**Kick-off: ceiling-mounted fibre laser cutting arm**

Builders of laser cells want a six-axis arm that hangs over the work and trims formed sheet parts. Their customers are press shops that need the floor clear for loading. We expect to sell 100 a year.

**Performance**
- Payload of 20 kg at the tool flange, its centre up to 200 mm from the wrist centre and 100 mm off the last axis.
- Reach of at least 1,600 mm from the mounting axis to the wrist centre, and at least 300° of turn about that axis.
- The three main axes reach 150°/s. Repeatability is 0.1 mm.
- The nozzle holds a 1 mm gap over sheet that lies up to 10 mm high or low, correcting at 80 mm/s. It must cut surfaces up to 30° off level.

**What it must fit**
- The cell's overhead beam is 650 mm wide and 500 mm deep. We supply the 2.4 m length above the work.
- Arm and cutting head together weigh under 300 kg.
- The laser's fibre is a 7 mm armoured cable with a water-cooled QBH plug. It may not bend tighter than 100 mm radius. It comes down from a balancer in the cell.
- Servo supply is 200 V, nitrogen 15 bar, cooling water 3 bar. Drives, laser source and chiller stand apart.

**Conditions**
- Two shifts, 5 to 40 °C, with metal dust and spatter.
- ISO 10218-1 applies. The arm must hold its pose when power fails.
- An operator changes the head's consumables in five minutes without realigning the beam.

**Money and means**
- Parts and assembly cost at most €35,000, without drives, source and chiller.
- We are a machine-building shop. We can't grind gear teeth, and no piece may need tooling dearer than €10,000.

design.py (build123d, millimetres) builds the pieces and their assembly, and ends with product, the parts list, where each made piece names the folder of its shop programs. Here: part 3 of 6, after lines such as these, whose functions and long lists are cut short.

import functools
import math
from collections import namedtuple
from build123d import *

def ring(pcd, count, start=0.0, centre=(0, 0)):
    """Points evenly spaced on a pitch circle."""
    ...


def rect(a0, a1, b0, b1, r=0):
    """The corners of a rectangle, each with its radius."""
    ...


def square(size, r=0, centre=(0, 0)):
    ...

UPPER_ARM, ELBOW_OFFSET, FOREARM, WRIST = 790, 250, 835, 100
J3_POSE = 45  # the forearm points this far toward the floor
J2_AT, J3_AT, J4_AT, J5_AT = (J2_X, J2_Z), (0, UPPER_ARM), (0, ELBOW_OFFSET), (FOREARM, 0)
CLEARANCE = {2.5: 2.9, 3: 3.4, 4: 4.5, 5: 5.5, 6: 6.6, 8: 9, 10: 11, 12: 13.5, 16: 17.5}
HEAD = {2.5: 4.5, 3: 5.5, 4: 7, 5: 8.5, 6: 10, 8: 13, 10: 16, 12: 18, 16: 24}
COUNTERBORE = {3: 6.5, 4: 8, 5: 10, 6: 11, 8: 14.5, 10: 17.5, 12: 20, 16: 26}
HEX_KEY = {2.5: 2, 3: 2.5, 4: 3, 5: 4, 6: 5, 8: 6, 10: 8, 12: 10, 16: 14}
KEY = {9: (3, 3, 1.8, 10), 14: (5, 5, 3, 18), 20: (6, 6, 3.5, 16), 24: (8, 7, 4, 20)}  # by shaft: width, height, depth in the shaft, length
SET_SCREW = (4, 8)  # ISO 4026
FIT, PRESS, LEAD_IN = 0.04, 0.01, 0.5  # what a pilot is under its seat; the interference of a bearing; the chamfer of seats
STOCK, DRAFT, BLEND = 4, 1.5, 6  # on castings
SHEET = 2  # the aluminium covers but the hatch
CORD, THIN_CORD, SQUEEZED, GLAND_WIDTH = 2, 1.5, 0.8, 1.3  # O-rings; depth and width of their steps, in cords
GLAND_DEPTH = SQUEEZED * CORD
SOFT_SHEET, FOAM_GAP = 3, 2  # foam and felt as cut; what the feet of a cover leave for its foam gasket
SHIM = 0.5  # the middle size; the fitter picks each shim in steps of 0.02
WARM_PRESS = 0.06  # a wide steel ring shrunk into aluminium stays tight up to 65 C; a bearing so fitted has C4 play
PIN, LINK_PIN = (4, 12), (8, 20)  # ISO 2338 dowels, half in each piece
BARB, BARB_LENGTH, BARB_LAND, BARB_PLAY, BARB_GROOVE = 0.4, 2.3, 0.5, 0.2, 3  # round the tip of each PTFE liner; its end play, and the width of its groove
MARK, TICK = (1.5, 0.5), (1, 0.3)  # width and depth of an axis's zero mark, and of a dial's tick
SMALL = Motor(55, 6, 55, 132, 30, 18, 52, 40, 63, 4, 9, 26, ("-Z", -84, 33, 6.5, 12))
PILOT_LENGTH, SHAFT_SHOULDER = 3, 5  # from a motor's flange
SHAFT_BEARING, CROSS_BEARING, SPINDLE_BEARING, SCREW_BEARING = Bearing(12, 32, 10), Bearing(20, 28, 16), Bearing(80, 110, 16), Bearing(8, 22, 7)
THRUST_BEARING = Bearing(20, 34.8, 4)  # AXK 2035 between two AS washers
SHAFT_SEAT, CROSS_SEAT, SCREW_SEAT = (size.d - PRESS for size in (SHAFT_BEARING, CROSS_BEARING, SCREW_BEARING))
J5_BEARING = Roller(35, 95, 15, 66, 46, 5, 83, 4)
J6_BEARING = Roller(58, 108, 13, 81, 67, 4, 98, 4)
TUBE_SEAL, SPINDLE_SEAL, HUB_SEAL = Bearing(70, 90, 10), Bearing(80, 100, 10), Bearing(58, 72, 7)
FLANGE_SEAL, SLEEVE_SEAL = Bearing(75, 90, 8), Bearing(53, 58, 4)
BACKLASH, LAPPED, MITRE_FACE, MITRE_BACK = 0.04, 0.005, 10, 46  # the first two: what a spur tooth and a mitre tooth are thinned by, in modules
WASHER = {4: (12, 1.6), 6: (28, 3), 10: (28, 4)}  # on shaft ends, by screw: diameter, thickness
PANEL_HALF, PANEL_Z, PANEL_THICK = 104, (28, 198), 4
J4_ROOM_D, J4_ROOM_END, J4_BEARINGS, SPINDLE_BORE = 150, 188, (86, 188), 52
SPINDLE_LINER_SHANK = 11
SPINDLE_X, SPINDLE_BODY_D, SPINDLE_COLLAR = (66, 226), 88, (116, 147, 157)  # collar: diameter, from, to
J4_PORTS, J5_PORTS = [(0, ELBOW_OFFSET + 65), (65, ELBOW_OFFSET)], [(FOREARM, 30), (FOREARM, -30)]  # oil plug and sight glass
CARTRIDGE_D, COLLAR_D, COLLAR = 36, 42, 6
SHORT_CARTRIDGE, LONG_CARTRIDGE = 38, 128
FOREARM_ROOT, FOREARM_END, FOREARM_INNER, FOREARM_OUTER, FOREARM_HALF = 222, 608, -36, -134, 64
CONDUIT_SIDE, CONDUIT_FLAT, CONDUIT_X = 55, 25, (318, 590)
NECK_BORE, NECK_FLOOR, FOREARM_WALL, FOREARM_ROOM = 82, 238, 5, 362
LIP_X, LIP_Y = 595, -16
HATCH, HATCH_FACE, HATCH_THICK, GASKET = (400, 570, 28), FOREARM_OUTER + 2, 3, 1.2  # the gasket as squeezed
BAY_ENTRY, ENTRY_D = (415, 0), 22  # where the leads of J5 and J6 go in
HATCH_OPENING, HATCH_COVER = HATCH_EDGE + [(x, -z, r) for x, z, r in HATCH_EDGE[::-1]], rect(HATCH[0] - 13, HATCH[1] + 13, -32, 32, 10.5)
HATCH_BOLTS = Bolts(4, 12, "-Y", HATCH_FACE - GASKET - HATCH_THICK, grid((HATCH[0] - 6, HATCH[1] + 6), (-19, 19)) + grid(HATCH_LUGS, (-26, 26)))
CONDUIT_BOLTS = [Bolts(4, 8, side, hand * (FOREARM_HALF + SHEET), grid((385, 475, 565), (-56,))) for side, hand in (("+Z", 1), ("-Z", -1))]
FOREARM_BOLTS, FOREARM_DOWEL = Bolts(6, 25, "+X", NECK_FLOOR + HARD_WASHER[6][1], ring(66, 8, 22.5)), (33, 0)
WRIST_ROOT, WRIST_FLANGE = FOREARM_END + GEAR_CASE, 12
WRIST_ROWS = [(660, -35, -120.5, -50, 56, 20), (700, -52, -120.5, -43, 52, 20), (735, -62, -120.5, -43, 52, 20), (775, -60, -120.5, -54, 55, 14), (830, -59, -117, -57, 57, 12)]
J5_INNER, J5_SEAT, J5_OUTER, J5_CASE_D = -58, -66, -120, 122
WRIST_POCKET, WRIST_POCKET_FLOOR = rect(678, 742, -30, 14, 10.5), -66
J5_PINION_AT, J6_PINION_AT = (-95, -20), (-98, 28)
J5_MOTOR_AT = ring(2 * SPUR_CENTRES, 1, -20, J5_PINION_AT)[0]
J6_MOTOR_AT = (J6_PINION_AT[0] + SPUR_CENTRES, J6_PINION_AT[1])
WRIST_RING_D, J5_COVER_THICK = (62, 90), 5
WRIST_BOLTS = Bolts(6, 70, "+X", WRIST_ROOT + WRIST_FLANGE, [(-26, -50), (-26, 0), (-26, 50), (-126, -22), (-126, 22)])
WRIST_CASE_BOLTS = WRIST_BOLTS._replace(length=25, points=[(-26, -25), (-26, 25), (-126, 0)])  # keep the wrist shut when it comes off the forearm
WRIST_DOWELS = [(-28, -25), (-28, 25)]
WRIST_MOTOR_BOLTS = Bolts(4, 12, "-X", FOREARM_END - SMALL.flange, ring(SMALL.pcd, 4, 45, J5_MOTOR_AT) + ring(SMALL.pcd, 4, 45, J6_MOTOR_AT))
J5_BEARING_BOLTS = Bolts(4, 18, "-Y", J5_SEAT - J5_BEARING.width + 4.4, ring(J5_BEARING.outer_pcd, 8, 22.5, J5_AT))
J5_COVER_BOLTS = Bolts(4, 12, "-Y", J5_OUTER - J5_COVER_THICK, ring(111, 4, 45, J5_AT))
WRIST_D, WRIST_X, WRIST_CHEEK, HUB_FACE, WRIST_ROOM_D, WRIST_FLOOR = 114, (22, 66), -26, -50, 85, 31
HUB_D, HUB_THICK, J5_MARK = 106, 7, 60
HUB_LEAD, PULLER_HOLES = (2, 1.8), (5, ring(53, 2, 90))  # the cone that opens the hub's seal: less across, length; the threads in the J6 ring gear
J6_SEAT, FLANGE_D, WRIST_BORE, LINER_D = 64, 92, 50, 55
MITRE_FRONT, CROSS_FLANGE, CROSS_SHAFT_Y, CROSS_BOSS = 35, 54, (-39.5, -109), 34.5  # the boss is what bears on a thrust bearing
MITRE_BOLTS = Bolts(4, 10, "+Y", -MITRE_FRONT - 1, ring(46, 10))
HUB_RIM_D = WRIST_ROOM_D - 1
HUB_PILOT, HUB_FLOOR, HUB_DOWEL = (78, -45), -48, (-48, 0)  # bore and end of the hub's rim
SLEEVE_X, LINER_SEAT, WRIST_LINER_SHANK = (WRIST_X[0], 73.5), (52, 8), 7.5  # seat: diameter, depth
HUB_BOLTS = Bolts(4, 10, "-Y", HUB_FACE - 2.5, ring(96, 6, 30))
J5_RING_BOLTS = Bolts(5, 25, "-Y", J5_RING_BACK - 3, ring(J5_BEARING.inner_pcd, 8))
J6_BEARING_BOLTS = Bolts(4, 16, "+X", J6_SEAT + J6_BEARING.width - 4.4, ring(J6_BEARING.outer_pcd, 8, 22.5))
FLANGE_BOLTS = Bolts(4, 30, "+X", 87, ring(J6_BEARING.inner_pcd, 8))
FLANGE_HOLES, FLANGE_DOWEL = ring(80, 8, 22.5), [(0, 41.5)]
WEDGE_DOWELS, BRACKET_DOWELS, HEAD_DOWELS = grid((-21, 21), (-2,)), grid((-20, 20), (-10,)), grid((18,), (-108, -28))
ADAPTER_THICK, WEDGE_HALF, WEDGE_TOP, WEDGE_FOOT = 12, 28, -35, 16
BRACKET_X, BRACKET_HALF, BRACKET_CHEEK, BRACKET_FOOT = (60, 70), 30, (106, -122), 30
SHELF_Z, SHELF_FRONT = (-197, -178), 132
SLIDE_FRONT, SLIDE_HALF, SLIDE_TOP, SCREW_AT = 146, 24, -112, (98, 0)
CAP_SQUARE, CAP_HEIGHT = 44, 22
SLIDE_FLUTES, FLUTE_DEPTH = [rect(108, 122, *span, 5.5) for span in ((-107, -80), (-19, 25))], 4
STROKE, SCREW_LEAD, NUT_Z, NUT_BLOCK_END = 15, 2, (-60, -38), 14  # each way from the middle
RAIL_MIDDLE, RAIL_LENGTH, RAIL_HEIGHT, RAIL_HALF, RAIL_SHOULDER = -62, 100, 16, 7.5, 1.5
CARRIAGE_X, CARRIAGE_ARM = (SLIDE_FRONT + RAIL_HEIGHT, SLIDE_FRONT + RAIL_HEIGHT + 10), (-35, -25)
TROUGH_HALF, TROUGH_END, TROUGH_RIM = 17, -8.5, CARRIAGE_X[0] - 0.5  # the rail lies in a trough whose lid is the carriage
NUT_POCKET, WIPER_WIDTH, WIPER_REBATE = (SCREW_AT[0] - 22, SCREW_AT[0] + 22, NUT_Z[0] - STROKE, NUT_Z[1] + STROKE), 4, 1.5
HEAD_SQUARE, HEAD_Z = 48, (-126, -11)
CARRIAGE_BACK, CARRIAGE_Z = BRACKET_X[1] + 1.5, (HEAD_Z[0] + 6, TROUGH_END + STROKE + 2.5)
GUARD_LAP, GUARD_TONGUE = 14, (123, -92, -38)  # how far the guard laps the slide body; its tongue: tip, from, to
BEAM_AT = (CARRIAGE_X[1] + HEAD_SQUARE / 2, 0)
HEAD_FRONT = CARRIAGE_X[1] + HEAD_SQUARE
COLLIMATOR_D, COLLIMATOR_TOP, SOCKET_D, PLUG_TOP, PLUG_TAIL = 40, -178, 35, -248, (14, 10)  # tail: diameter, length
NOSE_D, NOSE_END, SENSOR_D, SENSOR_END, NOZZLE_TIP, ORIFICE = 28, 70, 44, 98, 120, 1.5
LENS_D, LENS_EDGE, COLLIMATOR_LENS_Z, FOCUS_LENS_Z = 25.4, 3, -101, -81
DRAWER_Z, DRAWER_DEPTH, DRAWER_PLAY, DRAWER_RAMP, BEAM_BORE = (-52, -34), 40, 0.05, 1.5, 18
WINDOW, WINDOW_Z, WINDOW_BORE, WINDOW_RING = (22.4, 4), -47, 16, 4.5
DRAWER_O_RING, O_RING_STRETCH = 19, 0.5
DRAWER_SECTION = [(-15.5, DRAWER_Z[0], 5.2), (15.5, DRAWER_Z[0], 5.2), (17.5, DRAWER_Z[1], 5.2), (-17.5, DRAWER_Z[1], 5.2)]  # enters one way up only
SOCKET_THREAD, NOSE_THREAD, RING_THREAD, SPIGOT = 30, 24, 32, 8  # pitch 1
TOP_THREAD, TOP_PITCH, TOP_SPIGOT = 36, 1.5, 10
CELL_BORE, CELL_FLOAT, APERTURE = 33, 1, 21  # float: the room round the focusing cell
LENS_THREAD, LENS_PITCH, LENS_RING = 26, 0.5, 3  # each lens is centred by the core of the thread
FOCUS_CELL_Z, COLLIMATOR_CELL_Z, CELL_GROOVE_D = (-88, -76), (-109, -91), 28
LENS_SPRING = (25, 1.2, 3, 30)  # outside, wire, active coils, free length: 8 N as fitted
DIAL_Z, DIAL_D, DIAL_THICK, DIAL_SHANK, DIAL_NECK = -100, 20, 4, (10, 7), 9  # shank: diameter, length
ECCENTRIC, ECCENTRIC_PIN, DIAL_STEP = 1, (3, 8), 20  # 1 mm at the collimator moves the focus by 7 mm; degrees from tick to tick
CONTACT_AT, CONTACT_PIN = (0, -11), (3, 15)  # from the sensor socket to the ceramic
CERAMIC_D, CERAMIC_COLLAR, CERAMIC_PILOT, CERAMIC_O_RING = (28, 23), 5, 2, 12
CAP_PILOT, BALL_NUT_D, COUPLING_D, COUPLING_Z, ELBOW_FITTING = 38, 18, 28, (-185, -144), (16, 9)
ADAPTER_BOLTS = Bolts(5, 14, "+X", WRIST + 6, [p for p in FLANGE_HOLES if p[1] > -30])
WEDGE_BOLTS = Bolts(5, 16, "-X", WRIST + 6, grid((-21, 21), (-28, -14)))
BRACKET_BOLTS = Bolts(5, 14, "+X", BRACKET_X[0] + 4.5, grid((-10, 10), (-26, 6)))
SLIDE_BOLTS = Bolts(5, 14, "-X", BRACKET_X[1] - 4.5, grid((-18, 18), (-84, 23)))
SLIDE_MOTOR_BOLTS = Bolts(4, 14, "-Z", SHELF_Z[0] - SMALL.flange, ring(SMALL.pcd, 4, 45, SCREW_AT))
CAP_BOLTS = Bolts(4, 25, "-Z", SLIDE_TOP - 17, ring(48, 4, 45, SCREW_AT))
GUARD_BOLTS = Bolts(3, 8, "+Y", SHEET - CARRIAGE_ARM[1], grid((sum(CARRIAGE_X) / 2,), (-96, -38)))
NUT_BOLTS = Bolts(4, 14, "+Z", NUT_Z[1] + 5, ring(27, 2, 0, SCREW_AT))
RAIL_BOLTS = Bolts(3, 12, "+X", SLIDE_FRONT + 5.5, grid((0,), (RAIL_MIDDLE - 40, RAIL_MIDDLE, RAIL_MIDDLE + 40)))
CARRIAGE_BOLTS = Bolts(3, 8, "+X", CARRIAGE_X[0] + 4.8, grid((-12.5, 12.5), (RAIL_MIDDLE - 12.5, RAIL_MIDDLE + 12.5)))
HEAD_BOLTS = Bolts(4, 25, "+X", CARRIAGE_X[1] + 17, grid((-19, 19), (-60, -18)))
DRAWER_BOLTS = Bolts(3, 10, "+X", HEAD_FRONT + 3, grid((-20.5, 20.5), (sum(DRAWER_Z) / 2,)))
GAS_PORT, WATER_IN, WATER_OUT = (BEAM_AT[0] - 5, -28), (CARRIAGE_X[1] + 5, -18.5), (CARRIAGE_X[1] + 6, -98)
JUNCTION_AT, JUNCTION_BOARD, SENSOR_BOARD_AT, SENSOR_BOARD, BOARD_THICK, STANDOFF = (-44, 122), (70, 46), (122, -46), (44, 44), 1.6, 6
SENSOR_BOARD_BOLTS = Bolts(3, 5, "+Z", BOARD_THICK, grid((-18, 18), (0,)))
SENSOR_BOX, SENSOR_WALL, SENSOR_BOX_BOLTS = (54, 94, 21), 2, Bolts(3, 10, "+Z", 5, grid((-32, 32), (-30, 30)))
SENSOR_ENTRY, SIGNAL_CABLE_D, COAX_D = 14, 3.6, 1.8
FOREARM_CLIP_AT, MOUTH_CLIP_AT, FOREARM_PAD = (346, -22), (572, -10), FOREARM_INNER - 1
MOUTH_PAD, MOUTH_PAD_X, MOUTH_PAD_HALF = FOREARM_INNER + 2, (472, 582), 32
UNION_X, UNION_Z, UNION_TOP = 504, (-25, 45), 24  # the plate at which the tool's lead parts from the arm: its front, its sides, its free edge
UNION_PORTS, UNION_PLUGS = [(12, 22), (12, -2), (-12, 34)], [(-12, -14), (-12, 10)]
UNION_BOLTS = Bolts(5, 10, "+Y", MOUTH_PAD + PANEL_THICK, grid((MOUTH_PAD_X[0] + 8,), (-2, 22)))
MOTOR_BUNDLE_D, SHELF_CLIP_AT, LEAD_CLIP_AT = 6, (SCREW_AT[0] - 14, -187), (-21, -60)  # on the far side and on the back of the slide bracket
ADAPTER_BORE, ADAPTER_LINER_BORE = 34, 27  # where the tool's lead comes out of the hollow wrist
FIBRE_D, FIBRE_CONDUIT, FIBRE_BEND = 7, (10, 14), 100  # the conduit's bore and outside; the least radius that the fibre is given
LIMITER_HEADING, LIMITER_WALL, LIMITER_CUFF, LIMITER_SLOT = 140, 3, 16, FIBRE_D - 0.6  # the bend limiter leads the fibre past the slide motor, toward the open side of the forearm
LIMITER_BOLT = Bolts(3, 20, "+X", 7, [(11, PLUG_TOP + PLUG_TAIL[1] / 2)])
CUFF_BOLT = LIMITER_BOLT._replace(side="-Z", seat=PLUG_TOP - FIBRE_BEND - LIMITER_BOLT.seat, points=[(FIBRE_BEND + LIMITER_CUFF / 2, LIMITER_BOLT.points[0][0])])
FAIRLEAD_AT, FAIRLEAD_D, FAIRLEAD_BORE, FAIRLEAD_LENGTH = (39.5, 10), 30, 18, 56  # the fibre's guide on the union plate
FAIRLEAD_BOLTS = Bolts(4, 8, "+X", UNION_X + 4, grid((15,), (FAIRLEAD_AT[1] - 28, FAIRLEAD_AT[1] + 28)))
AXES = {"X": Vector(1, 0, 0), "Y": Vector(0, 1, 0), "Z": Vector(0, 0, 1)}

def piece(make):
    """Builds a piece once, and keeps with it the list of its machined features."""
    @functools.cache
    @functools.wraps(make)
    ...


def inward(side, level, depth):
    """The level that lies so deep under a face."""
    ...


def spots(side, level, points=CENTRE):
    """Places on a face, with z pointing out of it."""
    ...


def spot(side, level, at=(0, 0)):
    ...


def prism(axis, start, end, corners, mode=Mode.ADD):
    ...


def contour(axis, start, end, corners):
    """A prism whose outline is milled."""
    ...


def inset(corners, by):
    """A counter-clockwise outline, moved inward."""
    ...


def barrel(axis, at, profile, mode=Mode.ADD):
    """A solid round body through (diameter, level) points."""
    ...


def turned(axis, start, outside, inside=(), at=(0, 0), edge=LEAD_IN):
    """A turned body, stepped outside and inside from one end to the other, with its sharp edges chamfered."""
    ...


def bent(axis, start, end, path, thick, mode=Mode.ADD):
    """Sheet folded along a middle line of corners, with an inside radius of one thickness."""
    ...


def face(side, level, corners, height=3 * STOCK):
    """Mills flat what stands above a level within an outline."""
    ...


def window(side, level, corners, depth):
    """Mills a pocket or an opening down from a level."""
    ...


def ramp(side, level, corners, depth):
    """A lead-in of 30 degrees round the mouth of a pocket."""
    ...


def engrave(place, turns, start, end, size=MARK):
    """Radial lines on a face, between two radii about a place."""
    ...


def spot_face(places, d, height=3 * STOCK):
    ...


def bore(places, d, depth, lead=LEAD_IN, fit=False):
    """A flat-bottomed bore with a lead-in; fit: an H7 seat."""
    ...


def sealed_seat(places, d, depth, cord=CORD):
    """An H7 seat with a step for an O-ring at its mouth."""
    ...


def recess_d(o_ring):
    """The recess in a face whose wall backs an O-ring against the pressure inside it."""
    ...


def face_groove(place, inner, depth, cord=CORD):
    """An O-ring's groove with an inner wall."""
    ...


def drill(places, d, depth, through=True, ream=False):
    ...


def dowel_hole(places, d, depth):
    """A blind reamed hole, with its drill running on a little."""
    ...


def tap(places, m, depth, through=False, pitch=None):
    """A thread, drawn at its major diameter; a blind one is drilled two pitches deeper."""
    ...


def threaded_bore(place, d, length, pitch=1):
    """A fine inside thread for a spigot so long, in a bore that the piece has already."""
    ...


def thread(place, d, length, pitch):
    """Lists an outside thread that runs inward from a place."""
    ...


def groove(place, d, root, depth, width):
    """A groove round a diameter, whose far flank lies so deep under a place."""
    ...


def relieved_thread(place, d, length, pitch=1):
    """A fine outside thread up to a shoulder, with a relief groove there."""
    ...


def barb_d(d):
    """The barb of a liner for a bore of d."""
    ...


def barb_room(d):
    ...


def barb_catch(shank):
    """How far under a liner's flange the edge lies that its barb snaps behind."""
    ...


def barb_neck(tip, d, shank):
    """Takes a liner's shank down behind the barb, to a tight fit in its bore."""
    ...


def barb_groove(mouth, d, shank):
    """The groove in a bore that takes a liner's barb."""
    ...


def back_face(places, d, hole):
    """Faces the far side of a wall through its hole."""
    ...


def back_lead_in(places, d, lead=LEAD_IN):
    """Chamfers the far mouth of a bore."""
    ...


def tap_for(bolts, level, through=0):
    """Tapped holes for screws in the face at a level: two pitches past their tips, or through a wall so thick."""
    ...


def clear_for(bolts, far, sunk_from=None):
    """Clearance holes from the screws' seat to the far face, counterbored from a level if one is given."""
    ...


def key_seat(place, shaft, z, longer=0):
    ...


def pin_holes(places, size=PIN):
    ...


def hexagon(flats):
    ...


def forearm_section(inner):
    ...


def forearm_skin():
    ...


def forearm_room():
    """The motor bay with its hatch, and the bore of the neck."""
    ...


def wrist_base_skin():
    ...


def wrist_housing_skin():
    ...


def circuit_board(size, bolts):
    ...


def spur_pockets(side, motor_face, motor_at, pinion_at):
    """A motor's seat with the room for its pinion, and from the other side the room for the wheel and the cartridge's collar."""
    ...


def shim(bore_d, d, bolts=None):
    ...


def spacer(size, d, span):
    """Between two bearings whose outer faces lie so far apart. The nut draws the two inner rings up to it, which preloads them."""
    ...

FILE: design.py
# ======== Forearm

@piece
def make_forearm():
    lip, wall = (WRIST_BOLTS._replace(points=[p for p in WRIST_BOLTS.points if (p[0] > FOREARM_INNER) == inner]) for inner in (True, False))
    catch = NECK_FLOOR - barb_catch(SPINDLE_LINER_SHANK)
    with BuildPart() as forearm:
        add(forearm_skin())
        add(forearm_room(), mode=Mode.SUBTRACT)
        face("-X", FOREARM_ROOT, square(2 * FOREARM_HALF), STOCK + 1)
        bore([spot("-X", FOREARM_ROOT)], SPINDLE_BEARING.bore + FIT, SPINDLE_X[1] - FOREARM_ROOT, fit=True)
        bore([spot("-X", SPINDLE_X[1])], barb_room(SPINDLE_BORE), catch - SPINDLE_X[1], lead=0)
        bore([spot("-X", catch)], SPINDLE_BORE, NECK_FLOOR + 3 - catch, lead=0)
        back_face([spot("-X", NECK_FLOOR)], NECK_BORE - 3, SPINDLE_BORE)
        back_lead_in([spot("-X", NECK_FLOOR)], SPINDLE_BORE)
        drill(spots("-X", SPINDLE_X[1], FOREARM_BOLTS.points), CLEARANCE[FOREARM_BOLTS.m], NECK_FLOOR - SPINDLE_X[1])
        pin_holes([spot("-X", SPINDLE_X[1], FOREARM_DOWEL)])
        engrave(spot("-X", FOREARM_ROOT), [0], CONDUIT_SIDE - 7, CONDUIT_SIDE + 2)
        face("+X", FOREARM_END, rect(FOREARM_OUTER - 1, LIP_Y + 1, -FOREARM_HALF - 1, FOREARM_HALF + 1), STOCK + 1)
        tap_for(lip, FOREARM_END, through=FOREARM_END - LIP_X + 3)
        tap_for(wall, FOREARM_END)
        dowel_hole(spots("+X", FOREARM_END, WRIST_DOWELS), 5, 7)
        face("-Y", HATCH_FACE, rect(HATCH[0] - 14, HATCH[1] + 14, -50, 50), 3)
        tap_for(HATCH_BOLTS, HATCH_FACE, through=9)
        x, z = FOREARM_CLIP_AT
        face("+Y", FOREARM_PAD, rect(x - 12, x + 12, z - 12, z + 30, 10.5), 2)
        face("+Y", MOUTH_PAD, inset(rect(*MOUTH_PAD_X, -MOUTH_PAD_HALF, MOUTH_PAD_HALF, 10.5), -4), 3)
        tap([spot("+Y", FOREARM_PAD, FOREARM_CLIP_AT)], 5, 8)
        spot_face([spot("+Y", FOREARM_PAD, BAY_ENTRY)], ENTRY_D + 8, 2)
        bore([spot("+Y", FOREARM_PAD, BAY_ENTRY)], ENTRY_D, FOREARM_WALL + 1)
        tap(spots("+Y", MOUTH_PAD, [MOUTH_CLIP_AT, *UNION_BOLTS.points]), UNION_BOLTS.m, MOUTH_PAD - FOREARM_INNER + FOREARM_WALL + 1, through=True)
        for bolts in CONDUIT_BOLTS:
            tap_for(bolts, inward(bolts.side, bolts.seat, SHEET), through=FOREARM_WALL)
    return forearm.part


@piece
def make_union_plate():
    """The tool's lead parts from the arm here, at two plugs and three hose unions under the conduit cover."""
    x, y = UNION_X - PANEL_THICK / 2, MOUTH_PAD + PANEL_THICK / 2
    with BuildPart() as angle:
        bent("Z", *UNION_Z, [(MOUTH_PAD_X[0], y), (x, y), (x, UNION_TOP)], PANEL_THICK)
        clear_for(UNION_BOLTS, MOUTH_PAD)
        drill(spots("+X", UNION_X, UNION_PORTS + UNION_PLUGS), 12.5, PANEL_THICK)
        tap_for(FAIRLEAD_BOLTS, UNION_X, through=PANEL_THICK)
    return angle.part


@piece
def make_fairlead():
    """The fibre's conduit slides through it, and both mouths flare on the fibre's least radius. The conduit is laid in by the slot, which the conduit cover shuts."""
    (y, z), half, throat = FAIRLEAD_AT, FAIRLEAD_LENGTH / 2, FAIRLEAD_BORE / 2
    x, (low, side) = UNION_X - PANEL_THICK / 2, FAIRLEAD_BOLTS.points[1]
    leg = [(y - 5, z + 10), (UNION_TOP, side + 5, 2), (low - 5, side + 5, 2), (low - 5, side - 5, 2), (UNION_TOP - 2, side - 5)]
    with BuildPart() as fairlead:
        barrel("X", FAIRLEAD_AT, [(FAIRLEAD_D, x - half), (FAIRLEAD_D, x + half)])
        prism("X", UNION_X, FAIRLEAD_BOLTS.seat, leg + [(a, 2 * z - b, *r) for a, b, *r in leg[::-1]])
        with BuildSketch(Plane((x, y, z))):
            Rectangle(FAIRLEAD_LENGTH, FAIRLEAD_D / 2, align=(Align.CENTER, Align.MIN))
            with Locations((0, throat + FIBRE_BEND)):
                Circle(FIBRE_BEND, mode=Mode.SUBTRACT)
        revolve(axis=Axis((x, y, z), AXES["X"]), mode=Mode.SUBTRACT)
        prism("X", x - half, x + half, [(y, z - throat + 0.5), (y + FAIRLEAD_D, z - 2 * throat), (y + FAIRLEAD_D, z + 2 * throat), (y, z + throat - 0.5)], Mode.SUBTRACT)
        clear_for(FAIRLEAD_BOLTS, UNION_X)
    return fairlead.part


def conduit_path(start):
    """The middle line of the conduit cover's section, from a level of y round to the same level."""
    top, side = FOREARM_HALF + SHEET / 2, CONDUIT_SIDE + SHEET / 2
    half = [(start, top), (0, top), (side, CONDUIT_FLAT)]
    return half + [(y, -z) for y, z in half[::-1]]


@piece
def make_conduit_cover():
    with BuildPart() as cover:
        bent("X", *CONDUIT_X, conduit_path(FOREARM_INNER - 28), SHEET)
        for bolts in CONDUIT_BOLTS:
            clear_for(bolts, inward(bolts.side, bolts.seat, SHEET))
    return cover.part


@piece
def make_hatch_cover():
    """Between screws 60 apart the gasket bows it by a tenth of the squeeze."""
    with BuildPart() as cover:
        prism("Y", HATCH_BOLTS.seat, HATCH_FACE - GASKET, HATCH_COVER)
        clear_for(HATCH_BOLTS, HATCH_FACE - GASKET)
    return cover.part


@piece
def make_hatch_gasket():
    with BuildPart() as gasket:
        prism("Y", HATCH_FACE - GASKET / SQUEEZED, HATCH_FACE, HATCH_COVER)
        prism("Y", HATCH_BOLTS.seat, HATCH_FACE, HATCH_OPENING, Mode.SUBTRACT)
        clear_for(HATCH_BOLTS, HATCH_FACE)
    return gasket.part


@piece
def make_wrist_gear_case():
    with BuildPart() as case:
        contour("X", FOREARM_END, WRIST_ROOT, forearm_section(LIP_Y))
        for motor_at, pinion_at in ((J5_MOTOR_AT, J5_PINION_AT), (J6_MOTOR_AT, J6_PINION_AT)):
            spur_pockets("-X", FOREARM_END, motor_at, pinion_at)
        tap_for(WRIST_MOTOR_BOLTS, FOREARM_END)
        clear_for(WRIST_BOLTS._replace(seat=WRIST_ROOT), FOREARM_END)
        dowel_hole(spots("-X", FOREARM_END, WRIST_DOWELS), 5, 6)
        tap_for(WRIST_CASE_BOLTS, WRIST_ROOT)
    return case.part


@piece
def make_wrist_base():
    pinions = [J5_PINION_AT, J6_PINION_AT]
    with BuildPart() as base:
        add(wrist_base_skin())
        face("-X", WRIST_ROOT, rect(FOREARM_OUTER - 1, LIP_Y + 1, -FOREARM_HALF - 1, FOREARM_HALF + 1), STOCK + 1)
        bore(spots("-X", WRIST_ROOT, pinions), CARTRIDGE_D, LONG_CARTRIDGE + 1, fit=True)
        drill(spots("-X", WRIST_ROOT + LONG_CARTRIDGE + 1, pinions), 19, 22, through=False)
        window("-Y", FOREARM_OUTER, rect(WRIST_BOLTS.seat, WRIST_BOLTS.seat + 22, -62, 62), 14.5)
        window("+Y", LIP_Y, rect(WRIST_BOLTS.seat, WRIST_BOLTS.seat + 22, -76, 76), 17)
        window("+Y", WRIST_ROWS[0][1], WRIST_POCKET, WRIST_ROWS[0][1] - WRIST_POCKET_FLOOR)
        drill(spots("-X", WRIST_ROOT, WRIST_BOLTS.points + WRIST_CASE_BOLTS.points), CLEARANCE[WRIST_BOLTS.m], WRIST_FLANGE)
        spot_face([spot("+Y", J5_INNER, J5_AT)], J5_CASE_D + 4, STOCK + 1)
        engrave(spot("+Y", J5_INNER, J5_AT), [J5_MARK], HUB_D / 2 - 2, J5_CASE_D / 2 + 1.5)
        spot_face([spot("-Y", J5_OUTER, J5_AT)], J5_CASE_D + 2, STOCK + 2)
        sealed_seat([spot("-Y", J5_OUTER, J5_AT)], J5_BEARING.d, J5_SEAT - J5_OUTER)
        bore([spot("-Y", J5_SEAT, J5_AT)], HUB_SEAL.d, J5_INNER - J5_SEAT + 1, fit=True)
        tap(spots("+Y", J5_INNER, J5_BEARING_BOLTS.points), J5_BEARING_BOLTS.m, J5_INNER - J5_SEAT, through=True)
        tap_for(J5_COVER_BOLTS, J5_OUTER)
    return base.part


@piece
def make_j5_cover():
    with BuildPart() as cover:
        turned("Y", J5_COVER_BOLTS.seat, [(J5_CASE_D - 1, J5_OUTER), (J5_BEARING.d - FIT, J5_OUTER + 3.5)], at=J5_AT, edge=1)
        bore([spot("+Y", J5_OUTER + 3.5, J5_AT)], 14, 5.5, lead=0)  # clears the screw of the cross shaft
        clear_for(J5_COVER_BOLTS, J5_OUTER)
        tap(spots("-Y", J5_COVER_BOLTS.seat, J5_PORTS), 10, J5_COVER_THICK + 3.5, through=True, pitch=1)
    return cover.part


# ======== Wrist

HUB_Y = (-MITRE_BACK - SHIM - THRUST_BEARING.width, J5_RING_BOLTS.seat)  # the faces that the two thrust bearings run on


@piece
def make_wrist_housing():
    seal_seat = FLANGE_SEAL.width + 1
    with BuildPart() as housing:
        add(wrist_housing_skin())
        face("+X", WRIST_X[1], square(WRIST_D + 2), STOCK + 1)
        bore([spot("+X", WRIST_X[1])], J6_BEARING.d, WRIST_X[1] - J6_SEAT, fit=True)
        bore([spot("+X", J6_SEAT)], FLANGE_SEAL.d, seal_seat, lead=0.3, fit=True)
        bore([spot("+X", J6_SEAT - seal_seat)], WRIST_ROOM_D, J6_SEAT - seal_seat - WRIST_FLOOR, lead=0)
        bore([spot("+X", WRIST_FLOOR)], LINER_D + 2 * GLAND_DEPTH, GLAND_WIDTH * CORD, lead=0.3)
        bore([spot("+X", WRIST_FLOOR - GLAND_WIDTH * CORD)], LINER_D, WRIST_FLOOR - WRIST_X[0] + 2 * STOCK, lead=0.3, fit=True)
        tap_for(J6_BEARING_BOLTS, J6_SEAT)
        spot_face([spot("-Y", HUB_FACE)], HUB_D + 3, 2 * STOCK)
        sealed_seat([spot("-Y", HUB_FACE)], HUB_RIM_D, -HUB_FACE - WRIST_FLOOR)
        tap_for(HUB_BOLTS, HUB_FACE)
        pin_holes([spot("-Y", HUB_FACE, HUB_DOWEL)])
        engrave(spot("+X", WRIST_X[1]), [0], J6_BEARING.d / 2 - 1, WRIST_D / 2 + 1.5)
    return housing.part


@piece
def make_j5_hub():
    """Joins the wrist housing to the J5 bearing and ring gear, and carries the cross shaft. A cone leads its hardened and ground track into the lip seal."""
    (inner, outer), width = HUB_Y, CROSS_BEARING.width
    cone = (HUB_SEAL.bore - HUB_LEAD[0], HUB_SEAL.bore, J5_SEAT + HUB_LEAD[1])
    with BuildPart() as hub:
        turned("Y", outer, [(J5_BEARING.bore - FIT, J5_SEAT), cone, (HUB_SEAL.bore, HUB_FACE - HUB_THICK), (HUB_D, HUB_FACE), (HUB_RIM_D - FIT, HUB_PILOT[1])],
               [(CROSS_SEAT, outer + width), (CROSS_BEARING.d - 3, inner - width), (CROSS_SEAT, inner), (CROSS_BOSS + 1.5, HUB_FLOOR), HUB_PILOT], edge=0.3)
        clear_for(HUB_BOLTS, HUB_FACE, sunk_from=HUB_FACE - HUB_THICK)
        tap_for(J5_RING_BOLTS, J5_SEAT)
        drill([spot("-Y", HUB_FACE - HUB_THICK, HUB_DOWEL)], PIN[0], HUB_THICK, ream=True)
        engrave(spot("-Y", HUB_FACE - HUB_THICK), [-J5_MARK], HUB_D / 2 - 6, HUB_D / 2 + 1.5)
    return hub.part


@piece
def make_j5_shim():
    """Sets the backlash of J5."""
    return shim(J5_BEARING.bore + 0.3, J5_BEARING.pitch - 6, J5_RING_BOLTS)

CROSS_KEYS, CROSS_KEY_Y = [spot("+Y", 0) * Rot(0, 0, turn) for turn in (0, 180)], CROSS_SHAFT_Y[1] + SHIM + KEY[CROSS_BEARING.bore][3] / 2


@piece
def make_cross_shaft():
    """Takes the drive of J6 through the middle of J5. The needles run on its hardened journal, the mitre gear is bolted to its flange,
    and the ring gear sits 0.01 tight over two square-ended keys, which bear 53 MPa at rated torque. A stud in the shaft's end draws the gear on with 5 kN,
    and a puller in the gear's two threads bears on that end to take it off, so neither force passes through the mitre teeth."""
    head, end = CROSS_SHAFT_Y
    with BuildPart() as shaft:
        turned("Y", end, [(CROSS_BEARING.bore, -MITRE_BACK), (CROSS_FLANGE - FIT / 2, head)])
        tap([spot("-Y", end)], 6, 11)
        tap_for(MITRE_BOLTS, head, through=head + MITRE_BACK)
        for place in CROSS_KEYS:
            key_seat(place, CROSS_BEARING.bore, CROSS_KEY_Y, longer=8)
    return shaft.part


@piece
def make_cross_shim():
    """The first sets the backlash of the mitre gears, the second, under the J6 ring gear, the backlash of that gear, and the third the preload of the thrust bearings."""
    return shim(CROSS_BEARING.bore + 0.2, CROSS_BOSS)


@piece
def make_tool_flange():
    back = J6_SEAT + J6_BEARING.width
    with BuildPart() as flange:
        turned("X", back - 5, [(J6_BEARING.bore - FIT, back), (J6_BEARING.pitch - 5, back + 2), (FLANGE_D, WRIST)], [(LINER_D, SLEEVE_X[1] + 0.5), (WRIST_BORE, WRIST - 4), (LINER_D, WRIST)])
        clear_for(FLANGE_BOLTS, back, sunk_from=WRIST)
        tap_for(ADAPTER_BOLTS._replace(points=FLANGE_HOLES), WRIST)
        dowel_hole(spots("+X", WRIST, FLANGE_DOWEL), 5, 7)
        engrave(spot("+X", WRIST), [0], FLANGE_D / 2 - 5, FLANGE_D / 2 + 1.5, (MARK[0], 1))
    return flange.part


@piece
def make_wrist_sleeve():
    """Keeps the oil out of the wrist's bore; the inner lip seal of J6 runs on its ground neck."""
    start, end = SLEEVE_X
    with BuildPart() as sleeve:
        turned("X", start, [(LINER_D + WARM_PRESS, WRIST_FLOOR), (LINER_D + 5, WRIST_FLOOR + 3), (SLEEVE_SEAL.bore, end)], [(LINER_SEAT[0], start + LINER_SEAT[1]), (WRIST_BORE, end)], edge=0.3)
        barb_groove(spot("-X", start), LINER_SEAT[0], WRIST_LINER_SHANK)
    return sleeve.part


@piece
def make_wrist_liner():
    """The wear ring in the mouth of the wrist's bore; it snaps into the sleeve."""
    start, end, barb = SLEEVE_X[0], SLEEVE_X[0] + WRIST_LINER_SHANK, barb_d(LINER_SEAT[0])
    with BuildPart() as liner:
        turned("X", start - 4, [(LINER_D - 0.2, start), (barb, end - BARB_LENGTH + BARB_LAND), (barb, LINER_SEAT[0] - BARB, end)], [(WRIST_BORE - 1, end)], edge=0.3)
        barb_neck(spot("+X", end), LINER_SEAT[0], WRIST_LINER_SHANK)
    return liner.part


# ======== Height slide

@piece
def make_tool_adapter():
    back, front = WRIST - 3, WRIST + ADAPTER_THICK
    with BuildPart() as adapter:
        turned("X", back, [(LINER_D - FIT, WRIST), (FLANGE_D, front)], [(ADAPTER_BORE, back + barb_catch(front - back)), (barb_room(ADAPTER_BORE), front)])
        clear_for(ADAPTER_BOLTS, WRIST, sunk_from=front)
        clear_for(WEDGE_BOLTS, front, sunk_from=back)
        drill(spots("+X", front, FLANGE_DOWEL), 5, ADAPTER_THICK, ream=True)
        pin_holes(spots("+X", front, WEDGE_DOWELS))
    return adapter.part


@piece
def make_adapter_liner():
    """A bell mouth in which the tool's lead slides and turns; it snaps into the adapter."""
    back, front, barb = WRIST - 3, WRIST + ADAPTER_THICK, barb_d(ADAPTER_BORE)
    with BuildPart() as liner:
        turned("X", back - 3, [(ADAPTER_BORE + 6, back), (barb, front - BARB_LENGTH + BARB_LAND), (barb, ADAPTER_BORE - BARB, front)],
               [(ADAPTER_BORE + 2, ADAPTER_LINER_BORE, back + 4), (ADAPTER_LINER_BORE, front - 5), (ADAPTER_LINER_BORE, ADAPTER_BORE - 3, front)], edge=0.3)
        barb_neck(spot("+X", front), ADAPTER_BORE, front - back)
    return liner.part


TOOL_ON_WRIST = Pos(WRIST, 0, 0) * Rot(0, J3_POSE, 0)


@piece
def make_tool_wedge():
    """Sets the head at 45 degrees to the flange; a scoop in its toe lets the tool's lead out."""
    slope = ADAPTER_THICK * math.sqrt(2)  # x + z on the face that bears on the adapter
    toe = WEDGE_FOOT - 2
    with BuildPart() as wedge:
        contour("Y", -WEDGE_HALF, WEDGE_HALF, [(slope - toe, toe), (slope - WEDGE_TOP, WEDGE_TOP), (BRACKET_X[0], WEDGE_TOP), (BRACKET_X[0], WEDGE_FOOT), (slope - toe, WEDGE_FOOT)])
        tap_for(BRACKET_BOLTS, BRACKET_X[0])
        tap([TOOL_ON_WRIST.inverse() * place for place in spots("-X", WRIST + ADAPTER_THICK, WEDGE_BOLTS.points)], WEDGE_BOLTS.m, 12)
        pin_holes([TOOL_ON_WRIST.inverse() * place for place in spots("-X", WRIST + ADAPTER_THICK, WEDGE_DOWELS)])
        bore([TOOL_ON_WRIST.inverse() * spot("-X", WRIST + ADAPTER_THICK)], ADAPTER_BORE, 28, lead=0)
        pin_holes(spots("+X", BRACKET_X[0], BRACKET_DOWELS))
    return wedge.part


@piece
def make_slide_bracket():
    (back, seat), past = BRACKET_X, BRACKET_HALF + 12
    with BuildPart() as bracket:
        contour("X", back, SHELF_FRONT, rect(-BRACKET_HALF, BRACKET_HALF, SHELF_Z[0], BRACKET_FOOT))
        window("+X", SHELF_FRONT, rect(-past, past, SHELF_Z[1], BRACKET_FOOT + 12), SHELF_FRONT - BRACKET_CHEEK[0])
        window("+X", BRACKET_CHEEK[0], rect(-past, past, SHELF_Z[1], BRACKET_CHEEK[1]), BRACKET_CHEEK[0] - seat)
        window("+X", BRACKET_CHEEK[0], rect(-past, SLIDE_HALF + 0.1, BRACKET_CHEEK[1] - 12, BRACKET_FOOT + 12), BRACKET_CHEEK[0] - seat)
        window("-X", back, rect(-17, 17, SHELF_Z[1] + 2, BRACKET_CHEEK[1] - 2, 5.5), seat - back + 1)
        clear_for(BRACKET_BOLTS, back, sunk_from=seat)
        clear_for(SLIDE_BOLTS, seat, sunk_from=back)
        bore([spot("-Z", SHELF_Z[0], SCREW_AT)], SMALL.pilot, SHELF_Z[1] - SHELF_Z[0] + 1, fit=True)
        tap_for(SLIDE_MOTOR_BOLTS, SHELF_Z[0])
        tap([spot("-Y", -BRACKET_HALF, SHELF_CLIP_AT)], 5, 8)
        tap([spot("+X", seat, LEAD_CLIP_AT)], 5, seat - back, through=True)
        pin_holes(spots("-X", back, BRACKET_DOWELS))
    return bracket.part


WIPER = inset(rect(*NUT_POCKET, 9.5), -WIPER_WIDTH)


@piece
def make_slide_body():
    """The ends of the pocket in its far side stop the carriage. Screw and nut go in through the bore in its foot, which also lets a key reach the nut's screws."""
    floor = SLIDE_FRONT + RAIL_SHOULDER
    with BuildPart() as body:
        contour("Y", -SLIDE_HALF, SLIDE_HALF, rect(BRACKET_X[1], TROUGH_RIM, SLIDE_TOP, BRACKET_FOOT))
        window("+X", TROUGH_RIM, rect(-TROUGH_HALF, TROUGH_HALF, SLIDE_TOP - 12, TROUGH_END, 5.5), TROUGH_RIM - floor)
        window("+X", floor, rect(-RAIL_HALF, RAIL_HALF + 2, SLIDE_TOP - 12, TROUGH_END, 3.2), RAIL_SHOULDER)  # the rail lies against its first edge
        window("-Y", -SLIDE_HALF, WIPER, WIPER_REBATE)
        window("-Y", WIPER_REBATE - SLIDE_HALF, rect(*NUT_POCKET, 5.5), SLIDE_HALF + 20 - WIPER_REBATE)
        for flute in SLIDE_FLUTES:
            window("+Y", SLIDE_HALF, flute, FLUTE_DEPTH)
        bore([spot("-Z", SLIDE_TOP, SCREW_AT)], CAP_PILOT, NUT_POCKET[2] - SLIDE_TOP + 1, fit=True)
        bore([spot("+Z", BRACKET_FOOT, SCREW_AT)], CAP_PILOT, BRACKET_FOOT - NUT_POCKET[3] + 1, fit=True)
        tap_for(CAP_BOLTS, SLIDE_TOP)
        tap_for(SLIDE_BOLTS, BRACKET_X[1])
        tap_for(RAIL_BOLTS, SLIDE_FRONT)
    return body.part


@piece
def make_slide_wiper():
    """A felt frame round the pocket of the ball screw; the arm of the carriage squeezes it by a sixth and slides on it."""
    floor = WIPER_REBATE - SLIDE_HALF
    with BuildPart() as wiper:
        prism("Y", floor - SOFT_SHEET, floor, WIPER)
        prism("Y", floor - SOFT_SHEET, floor, inset(rect(*NUT_POCKET, 6), -0.5), Mode.SUBTRACT)
    return wiper.part


CAP_Z = (SLIDE_TOP - CAP_HEIGHT, SLIDE_TOP + PILOT_LENGTH)


@piece
def make_bearing_cap():
    top, bottom = CAP_Z
    with BuildPart() as cap:
        contour("Z", top, SLIDE_TOP, square(CAP_SQUARE, 4, SCREW_AT))
        barrel("Z", SCREW_AT, [(CAP_PILOT - FIT, SLIDE_TOP), (CAP_PILOT - FIT, bottom)])
        bore([spot("-Z", top, SCREW_AT), spot("+Z", bottom, SCREW_AT)], SCREW_SEAT, SCREW_BEARING.width, fit=True)
        drill([spot("-Z", top + SCREW_BEARING.width, SCREW_AT)], SCREW_BEARING.d - 3, bottom - top - 2 * SCREW_BEARING.width)
        clear_for(CAP_BOLTS, SLIDE_TOP, sunk_from=top)
    return cap.part


@piece
def make_slide_spacer():
    return spacer(SCREW_BEARING, SCREW_BEARING.bore + 4, CAP_Z[1] - CAP_Z[0])


ON_CARRIAGE = spot("-Y", CARRIAGE_ARM[0], SENSOR_BOARD_AT)


@piece
def make_carriage():
    """A plate on the rail's block, with an arm round the slide body to the ball nut. The nut floats in its hole until the screw runs in its bearings."""
    (inner, outer), (top, bottom), upper = CARRIAGE_X, CARRIAGE_Z, NUT_POCKET[2] - WIPER_WIDTH - STROKE - 1
    with BuildPart() as carriage:
        contour("Y", *CARRIAGE_ARM, [(CARRIAGE_BACK, upper), (inner, upper, 8.5), (inner, top), (outer, top), (outer, bottom), (CARRIAGE_BACK, bottom)])
        contour("Y", CARRIAGE_ARM[1], -CARRIAGE_ARM[1], rect(inner, outer, top, bottom))
        contour("Y", CARRIAGE_ARM[1], NUT_BLOCK_END, rect(SCREW_AT[0] - 18, SCREW_AT[0] + 18, *NUT_Z, 2))
        drill([spot("+Z", NUT_Z[1], SCREW_AT)], BALL_NUT_D + 0.5, NUT_Z[1] - NUT_Z[0])
        tap_for(NUT_BOLTS, NUT_Z[1])
        tap_for(GUARD_BOLTS, -CARRIAGE_ARM[1])
        clear_for(CARRIAGE_BOLTS, CARRIAGE_X[0], sunk_from=CARRIAGE_X[1])
        tap_for(HEAD_BOLTS, CARRIAGE_X[1], through=CARRIAGE_X[1] - CARRIAGE_X[0])
        pin_holes(spots("+X", outer, HEAD_DOWELS))
        tap([ON_CARRIAGE * Pos(*p) for p in SENSOR_BOARD_BOLTS.points + SENSOR_BOX_BOLTS.points], 3, 6.5)
    return carriage.part


@piece
def make_rail_guard():
    """Laps the gap between carriage and slide body on the side that the carriage's arm doesn't."""
    (tip, upper, lower), back, front, top, bottom = GUARD_TONGUE, TROUGH_RIM - GUARD_LAP, CARRIAGE_X[1], CARRIAGE_Z[0], HEAD_Z[1]
    with BuildPart() as guard:
        prism("Y", -CARRIAGE_ARM[1], GUARD_BOLTS.seat, [(back, top, 2), (front, top, 2), (front, bottom, 2), (back, bottom, 2), (back, lower, 4), (tip, lower, 8), (tip, upper, 8), (back, upper, 4)])
        clear_for(GUARD_BOLTS, -CARRIAGE_ARM[1])
    return guard.part


CUFF_NUT_Z = CUFF_BOLT.seat + 2 * LIMITER_BOLT.seat


@piece
def make_bend_limiter():
    """Clamps the tail of the fibre's plug, turns the fibre through a quarter circle of its least radius, and clamps the conduit's end in a cuff. The fibre snaps in by the slot in its side, and then a screw draws the cuff shut."""
    (tail, grip), (ear, level) = PLUG_TAIL, LIMITER_BOLT.points[0]
    crown, tip, half = PLUG_TOP - FIBRE_BEND, FIBRE_BEND + LIMITER_CUFF, LIMITER_SLOT / 2
    neck, cuff, collar = FIBRE_CONDUIT[1], FIBRE_CONDUIT[1] + 2 * LIMITER_WALL - 1, tail + 2 * LIMITER_WALL
    bend, middle = Axis((FIBRE_BEND, 0, PLUG_TOP), -AXES["Y"]), CUFF_BOLT.points[0][0]
    with BuildPart() as limiter:
        with BuildSketch(Plane.XY.offset(PLUG_TOP)):
            Circle(neck / 2)
        revolve(axis=bend, revolution_arc=90)
        barrel("Z", (0, 0), [(neck + 2, PLUG_TOP - 6), (collar, PLUG_TOP - 1), (collar, PLUG_TOP + grip)])
        barrel("X", (0, crown), [(neck + 2, FIBRE_BEND - 6), (cuff, FIBRE_BEND - 1), (cuff, tip)])
        prism("X", -LIMITER_BOLT.seat, LIMITER_BOLT.seat, rect(tail / 4, ear + 4, level - grip / 2, level + grip / 2, 1))
        prism("Z", CUFF_BOLT.seat, CUFF_NUT_Z, rect(middle - grip / 2, middle + grip / 2, neck / 4, ear + 4, 1))
        with BuildSketch(Plane.XY.offset(PLUG_TOP)):
            Circle(FIBRE_D / 2 + 0.3)
            Rectangle(LIMITER_SLOT, collar, align=(Align.CENTER, Align.MIN))
        revolve(axis=bend, revolution_arc=90, mode=Mode.SUBTRACT)
        bore([spot("+Z", PLUG_TOP + grip)], tail, grip)
        bore([spot("+X", tip, (0, crown))], neck, LIMITER_CUFF, lead=1)
        prism("Z", PLUG_TOP, PLUG_TOP + grip, rect(-half, half, 0, collar), Mode.SUBTRACT)
        prism("X", FIBRE_BEND, tip, rect(0, collar, crown - half, crown + half), Mode.SUBTRACT)
        clear_for(LIMITER_BOLT, -LIMITER_BOLT.seat)
        clear_for(CUFF_BOLT, CUFF_NUT_Z)
    return limiter.part


@piece
def make_sensor_board():
    return circuit_board(SENSOR_BOARD, SENSOR_BOARD_BOLTS)


SENSOR_PLAN = rect(-SENSOR_BOX[0] / 2, SENSOR_BOX[0] / 2, -SENSOR_BOX[1] / 2, SENSOR_BOX[1] / 2, 3)


@piece
def make_sensor_cover():
    """Shuts in the board with both its plugs. Each notch takes a cable entry, and feet under the screws set the gasket's squeeze."""
    length, height = SENSOR_BOX[1:]
    with BuildPart() as cover:
        prism("Z", FOAM_GAP, height, SENSOR_PLAN)
        for at in SENSOR_BOX_BOLTS.points:
            prism("Z", FOAM_GAP, SENSOR_BOX_BOLTS.seat, square(12, 1, at))
            barrel("Z", at, [(9, 0), (9, FOAM_GAP)])
        prism("Z", FOAM_GAP, height - SENSOR_WALL, inset(SENSOR_PLAN, SENSOR_WALL), Mode.SUBTRACT)
        prism("Y", -length, length, square(SENSOR_ENTRY, 0, (0, FOAM_GAP + SENSOR_ENTRY / 2)), Mode.SUBTRACT)
        clear_for(SENSOR_BOX_BOLTS, 0)
    return cover.part


@piece
def make_sensor_gasket():
    with BuildPart() as gasket:
        prism("Z", 0, SOFT_SHEET, SENSOR_PLAN)
        prism("Z", 0, SOFT_SHEET, inset(SENSOR_PLAN, 2 * SENSOR_WALL), Mode.SUBTRACT)
    return gasket.part


# ======== Cutting head

FOCUS_CELL_D = CELL_BORE - 2 * CELL_FLOAT
CENTRING = [Pos(*BEAM_AT) * Rot(0, 0, turn) * spot("+X", HEAD_SQUARE / 2, (0, sum(FOCUS_CELL_Z) / 2)) for turn in (0, 90, 180, 270)]  # two screws, then two spring plungers
DIAL_SEAT = spot("+X", HEAD_FRONT, (0, DIAL_Z))
DIAL_LOCK = spot("+Y", HEAD_SQUARE / 2, (HEAD_FRONT - DIAL_SHANK[1] / 2, DIAL_Z))
DRAWER_KNOB = spot("+X", DRAWER_BOLTS.seat, (0, sum(DRAWER_Z) / 2))


@piece
def make_head_block():
    top, bottom = HEAD_Z
    side, wall = -HEAD_SQUARE / 2, (HEAD_SQUARE - CELL_BORE) / 2
    with BuildPart() as block:
        contour("X", CARRIAGE_X[1], HEAD_FRONT, rect(side, -side, top, bottom))
        bore([spot("-Z", top, BEAM_AT)], TOP_THREAD - TOP_PITCH, TOP_SPIGOT + 5, lead=0)
        threaded_bore(spot("-Z", top, BEAM_AT), TOP_THREAD, TOP_SPIGOT, TOP_PITCH)
        bore([spot("-Z", top + TOP_SPIGOT + 5, BEAM_AT)], CELL_BORE, FOCUS_CELL_Z[1] - top - TOP_SPIGOT - 5, lead=0, fit=True)
        drill([spot("+Z", bottom, BEAM_AT)], BEAM_BORE, bottom - FOCUS_CELL_Z[1])
        bore([spot("+Z", bottom, BEAM_AT)], NOSE_THREAD - 1, SPIGOT + 4, lead=0)
        threaded_bore(spot("+Z", bottom, BEAM_AT), NOSE_THREAD, SPIGOT)
        window("+X", HEAD_FRONT, DRAWER_SECTION, DRAWER_DEPTH + 0.5)
        ramp("+X", HEAD_FRONT, DRAWER_SECTION, DRAWER_RAMP)
        tap(CENTRING, SET_SCREW[0], wall + 2)
        dowel_hole([DIAL_SEAT], DIAL_SHANK[0], wall + 2)
        tap([DIAL_LOCK], SET_SCREW[0], (HEAD_SQUARE - DIAL_NECK) / 2 + 2)
        engrave(DIAL_SEAT, [-90], DIAL_D / 2 + 0.5, DIAL_D / 2 + 5, TICK)
        pin_holes(spots("-X", CARRIAGE_X[1], HEAD_DOWELS))
        tap_for(DRAWER_BOLTS, HEAD_FRONT)
        bore(spots("+X", HEAD_FRONT, HEAD_BOLTS.points), COUNTERBORE[HEAD_BOLTS.m], HEAD_FRONT - HEAD_BOLTS.seat, lead=0)
        drill(spots("-X", CARRIAGE_X[1], HEAD_BOLTS.points), CLEARANCE[HEAD_BOLTS.m], HEAD_BOLTS.seat - CARRIAGE_X[1])
        for place, depth in ((spot("-Y", side, GAS_PORT), 19), (spot("-Z", top, WATER_IN), WATER_OUT[1] - top + 2), (spot("-Y", side, WATER_OUT), 0)):
            tap([place], 5, 5.5)
            if depth:
                drill([place], 4, depth, through=False)
    return block.part


@piece
def make_window_drawer():
    """Holds the protective window below its face, under a threaded ring. One O-ring seals the gas against the window;
    the other, stretched into its groove, rides up the block's ramp and seals against the block."""
    top, ledge = DRAWER_Z[0] + DRAWER_PLAY, WINDOW_Z + WINDOW[1]
    with BuildPart() as drawer:
        contour("X", HEAD_FRONT - DRAWER_DEPTH, HEAD_FRONT, inset(DRAWER_SECTION, DRAWER_PLAY))
        contour("X", HEAD_FRONT, DRAWER_BOLTS.seat, rect(-HEAD_SQUARE / 2, HEAD_SQUARE / 2, DRAWER_Z[0] - 2, DRAWER_Z[1] + 2, 2))
        bore([spot("-Z", top, BEAM_AT)], NOSE_THREAD - 1, ledge - 1.5 - top, lead=0)
        threaded_bore(spot("-Z", top, BEAM_AT), NOSE_THREAD, WINDOW_RING - 0.7)
        bore([spot("-Z", ledge - 1.5, BEAM_AT)], WINDOW[0] + 0.2, 1.5, lead=0)
        bore([spot("-Z", ledge, BEAM_AT)], recess_d(WINDOW_BORE), GLAND_DEPTH, lead=0)
        drill([spot("-Z", ledge + GLAND_DEPTH, BEAM_AT)], WINDOW_BORE, DRAWER_Z[1] - ledge - GLAND_DEPTH)
        face_groove(spot("+Z", DRAWER_Z[1] - DRAWER_PLAY, BEAM_AT), DRAWER_O_RING + O_RING_STRETCH, GLAND_DEPTH - DRAWER_PLAY)
        clear_for(DRAWER_BOLTS, HEAD_FRONT)
        tap([DRAWER_KNOB], 4, 8)
    return drawer.part


@piece
def make_window_ring():
    """Clamps the window on its ledge; a pin spanner turns it."""
    with BuildPart() as nut:
        turned("Z", 0, [(NOSE_THREAD, WINDOW_RING)], [(WINDOW_BORE, WINDOW_RING)], edge=0.3)
        thread(spot("+Z", WINDOW_RING), NOSE_THREAD, WINDOW_RING, 1)
        drill(spots("+Z", WINDOW_RING, ring(19.5, 2)), 1.5, 2, through=False)
    return nut.part


@piece
def make_focusing_cell():
    """Two screws push it across against two spring plungers, which centres the beam in the nozzle."""
    top, bottom = FOCUS_CELL_Z
    with BuildPart() as cell:
        turned("Z", top, [(FOCUS_CELL_D, bottom)], [(LENS_THREAD - LENS_PITCH, FOCUS_LENS_Z + LENS_EDGE), (APERTURE, bottom)], edge=0.3)
        threaded_bore(spot("-Z", top), LENS_THREAD, FOCUS_LENS_Z - top - 1.5, LENS_PITCH)
    return cell.part


@piece
def make_collimator_cell():
    """Slides in the block; the pin of the focus dial runs in its groove."""
    (top, bottom), width = COLLIMATOR_CELL_Z, 3.15
    with BuildPart() as cell:
        turned("Z", top, [(CELL_BORE - FIT / 2, bottom)], [(APERTURE, COLLIMATOR_LENS_Z), (LENS_THREAD - LENS_PITCH, bottom)], edge=0.3)
        threaded_bore(spot("+Z", bottom), LENS_THREAD, bottom - COLLIMATOR_LENS_Z - LENS_EDGE - 1.5, LENS_PITCH)
        groove(spot("+Z", bottom), CELL_BORE, CELL_GROOVE_D, bottom - DIAL_Z - ECCENTRIC_PIN[0] / 2 + width, width)
    return cell.part


@piece
def make_focus_dial():
    """Knurled; its eccentric pin moves the collimator while the fibre stays still. A set screw in its neck keeps it in and clamps it."""
    d, length = DIAL_SHANK
    with BuildPart() as dial:
        turned("Z", -length, [(d - FIT, 0), (DIAL_D, DIAL_THICK)], edge=0.3)
        groove(spot("-Z", -length), d, DIAL_NECK, (length + 4.15) / 2, 4.15)
        dowel_hole([spot("-Z", -length, (ECCENTRIC, 0))], ECCENTRIC_PIN[0], ECCENTRIC_PIN[1] - 2.5)
        engrave(spot("+Z", DIAL_THICK), [k * DIAL_STEP - 90 for k in range(-4, 5)], DIAL_D / 2 - 4, DIAL_D / 2 - 1, TICK)
    return dial.part


LENS_SPRING_Z = (COLLIMATOR_LENS_Z + LENS_EDGE + LENS_RING, FOCUS_LENS_Z - LENS_RING)


@piece
def make_lens_spring():
    """Seats the focusing cell on the floor of its bore, and the collimator cell on the dial's pin."""
    (d, wire, *_), length = LENS_SPRING, LENS_SPRING_Z[1] - LENS_SPRING_Z[0]
    with BuildPart() as spring:
        turned("Z", 0, [(d, length)], [(d - 2 * wire, length)], edge=0)
    return spring.part


@piece
def make_lens_ring():
    """Clamps a lens in its cell; a spanner turns it by the two slots."""
    with BuildPart() as nut:
        turned("Z", 0, [(LENS_THREAD, LENS_RING)], [(APERTURE + 1, LENS_RING)], edge=0.2)
        thread(spot("+Z", LENS_RING), LENS_THREAD, LENS_RING, LENS_PITCH)
        engrave(spot("+Z", LENS_RING), [0, 180], APERTURE / 2 - 1, LENS_THREAD / 2 + 1.5)
    return nut.part


@piece
def make_collimator_tube():
    """Carries the QBH receiver."""
    seat = HEAD_Z[0]
    with BuildPart() as tube:
        turned("Z", COLLIMATOR_TOP, [(SOCKET_D + 1, COLLIMATOR_D, seat - 30), (COLLIMATOR_D, seat), (TOP_THREAD, seat + TOP_SPIGOT)],
               [(SOCKET_THREAD - 1, COLLIMATOR_TOP + SPIGOT + 5), (APERTURE, seat + TOP_SPIGOT)], edge=0.3)
        relieved_thread(spot("+Z", seat + TOP_SPIGOT), TOP_THREAD, TOP_SPIGOT, TOP_PITCH)
        threaded_bore(spot("-Z", COLLIMATOR_TOP), SOCKET_THREAD, SPIGOT)
    return tube.part


@piece
def make_nose_tube():
    seat = HEAD_Z[1]
    with BuildPart() as tube:
        turned("Z", seat - SPIGOT, [(NOSE_THREAD, seat), (NOSE_D, NOSE_END), (NOSE_THREAD, NOSE_END + SPIGOT)], [(BEAM_BORE - 1, NOSE_END + SPIGOT)])
        relieved_thread(spot("-Z", seat - SPIGOT), NOSE_THREAD, SPIGOT)
        relieved_thread(spot("+Z", NOSE_END + SPIGOT), NOSE_THREAD, SPIGOT)
    return tube.part


CERAMIC_Z = (SENSOR_END + 2, NOZZLE_TIP - 10)
SENSOR_SOCKET = spot("-Y", 2 - SENSOR_D / 2, (0, SENSOR_END - 12))


@piece
def make_sensor_body():
    """Its rim pilots the ceramic."""
    shoulder, rim = CERAMIC_Z[0] - SPIGOT, CERAMIC_Z[0] + CERAMIC_PILOT
    with BuildPart() as body:
        turned("Z", NOSE_END, [(NOSE_D + 6, SENSOR_D, NOSE_END + 8), (SENSOR_D, shoulder), (RING_THREAD, rim)],
               [(NOSE_THREAD - 1, NOSE_END + SPIGOT + 4), (10, CERAMIC_Z[0] - GLAND_DEPTH), (recess_d(CERAMIC_O_RING), CERAMIC_Z[0]), (CERAMIC_D[0], rim)], edge=0.3)
        relieved_thread(spot("+Z", rim), RING_THREAD, rim - shoulder)
        threaded_bore(spot("-Z", NOSE_END), NOSE_THREAD, SPIGOT)
        spot_face([SENSOR_SOCKET], 10, 3)
        tap([SENSOR_SOCKET], 5, 7)
        drill([spot("+Z", CERAMIC_Z[0], CONTACT_AT)], CONTACT_PIN[0] + 0.2, CONTACT_PIN[1], through=False)
    return body.part


@piece
def make_lock_ring():
    """Knurled; clamps the ceramic in its pilot."""
    top, lip = CERAMIC_Z[0] - 6, CERAMIC_Z[0] + CERAMIC_COLLAR
    with BuildPart() as nut:
        turned("Z", top, [(RING_THREAD + 6, lip - 1), (RING_THREAD + 6, RING_THREAD + 1, lip + 3)], [(RING_THREAD - 1, lip), (CERAMIC_D[1] + 1, lip + 3)], edge=0.3)
        threaded_bore(spot("-Z", top), RING_THREAD, lip - top - 3.6)
    return nut.part

@piece
def make_nozzle():
    seat = CERAMIC_Z[1]
    with BuildPart() as nozzle:
        turned("Z", seat - 7, [(11, seat), (20, seat + 4), (20, 4, NOZZLE_TIP)], [(6, NOZZLE_TIP - 5), (6, ORIFICE, NOZZLE_TIP - 5 + 0.3 * (6 - ORIFICE)), (ORIFICE, NOZZLE_TIP)], edge=0)
        relieved_thread(spot("-Z", seat - 7), 11, 7)
    return nozzle.part


# ======== Bought parts

@piece
def make_screw(m, length):
    """ISO 4762."""
    with BuildPart() as screw:
        turned("Z", -length, [(m, 0), (HEAD[m], m)], edge=m / 10)
        prism("Z", 0.45 * m, m, hexagon(HEX_KEY[m]), Mode.SUBTRACT)
    return screw.part


@piece
def make_set_screw():
    with BuildPart() as screw:
        turned("Z", -SET_SCREW[1], [(SET_SCREW[0], 0)])
        prism("Z", -2.5, 0, hexagon(2), Mode.SUBTRACT)
    return screw.part


@piece
def make_washer(m, size=None):
    d, thick = size or WASHER[m]
    with BuildPart() as washer:
        turned("Z", 0, [(d, thick)], [(m + {4: 0.3}.get(m, 0.5), thick)], edge=0)
    return washer.part


@piece
def make_dowel(d, length):
    with BuildPart() as pin:
        turned("Z", 0, [(d, length)])
    return pin.part


@piece
def make_key(shaft, form="A"):
    """DIN 6885: form A has round ends, form B square ones."""
    width, height, _, length = KEY[shaft]
    with BuildPart() as key:
        with BuildSketch():
            (SlotOverall if form == "A" else Rectangle)(length, width)
        extrude(amount=height)
    return key.part


@piece
def make_o_ring(d, cord=CORD):
    with BuildPart() as seal:
        Torus((d + cord) / 2, cord / 2)
    return seal.part
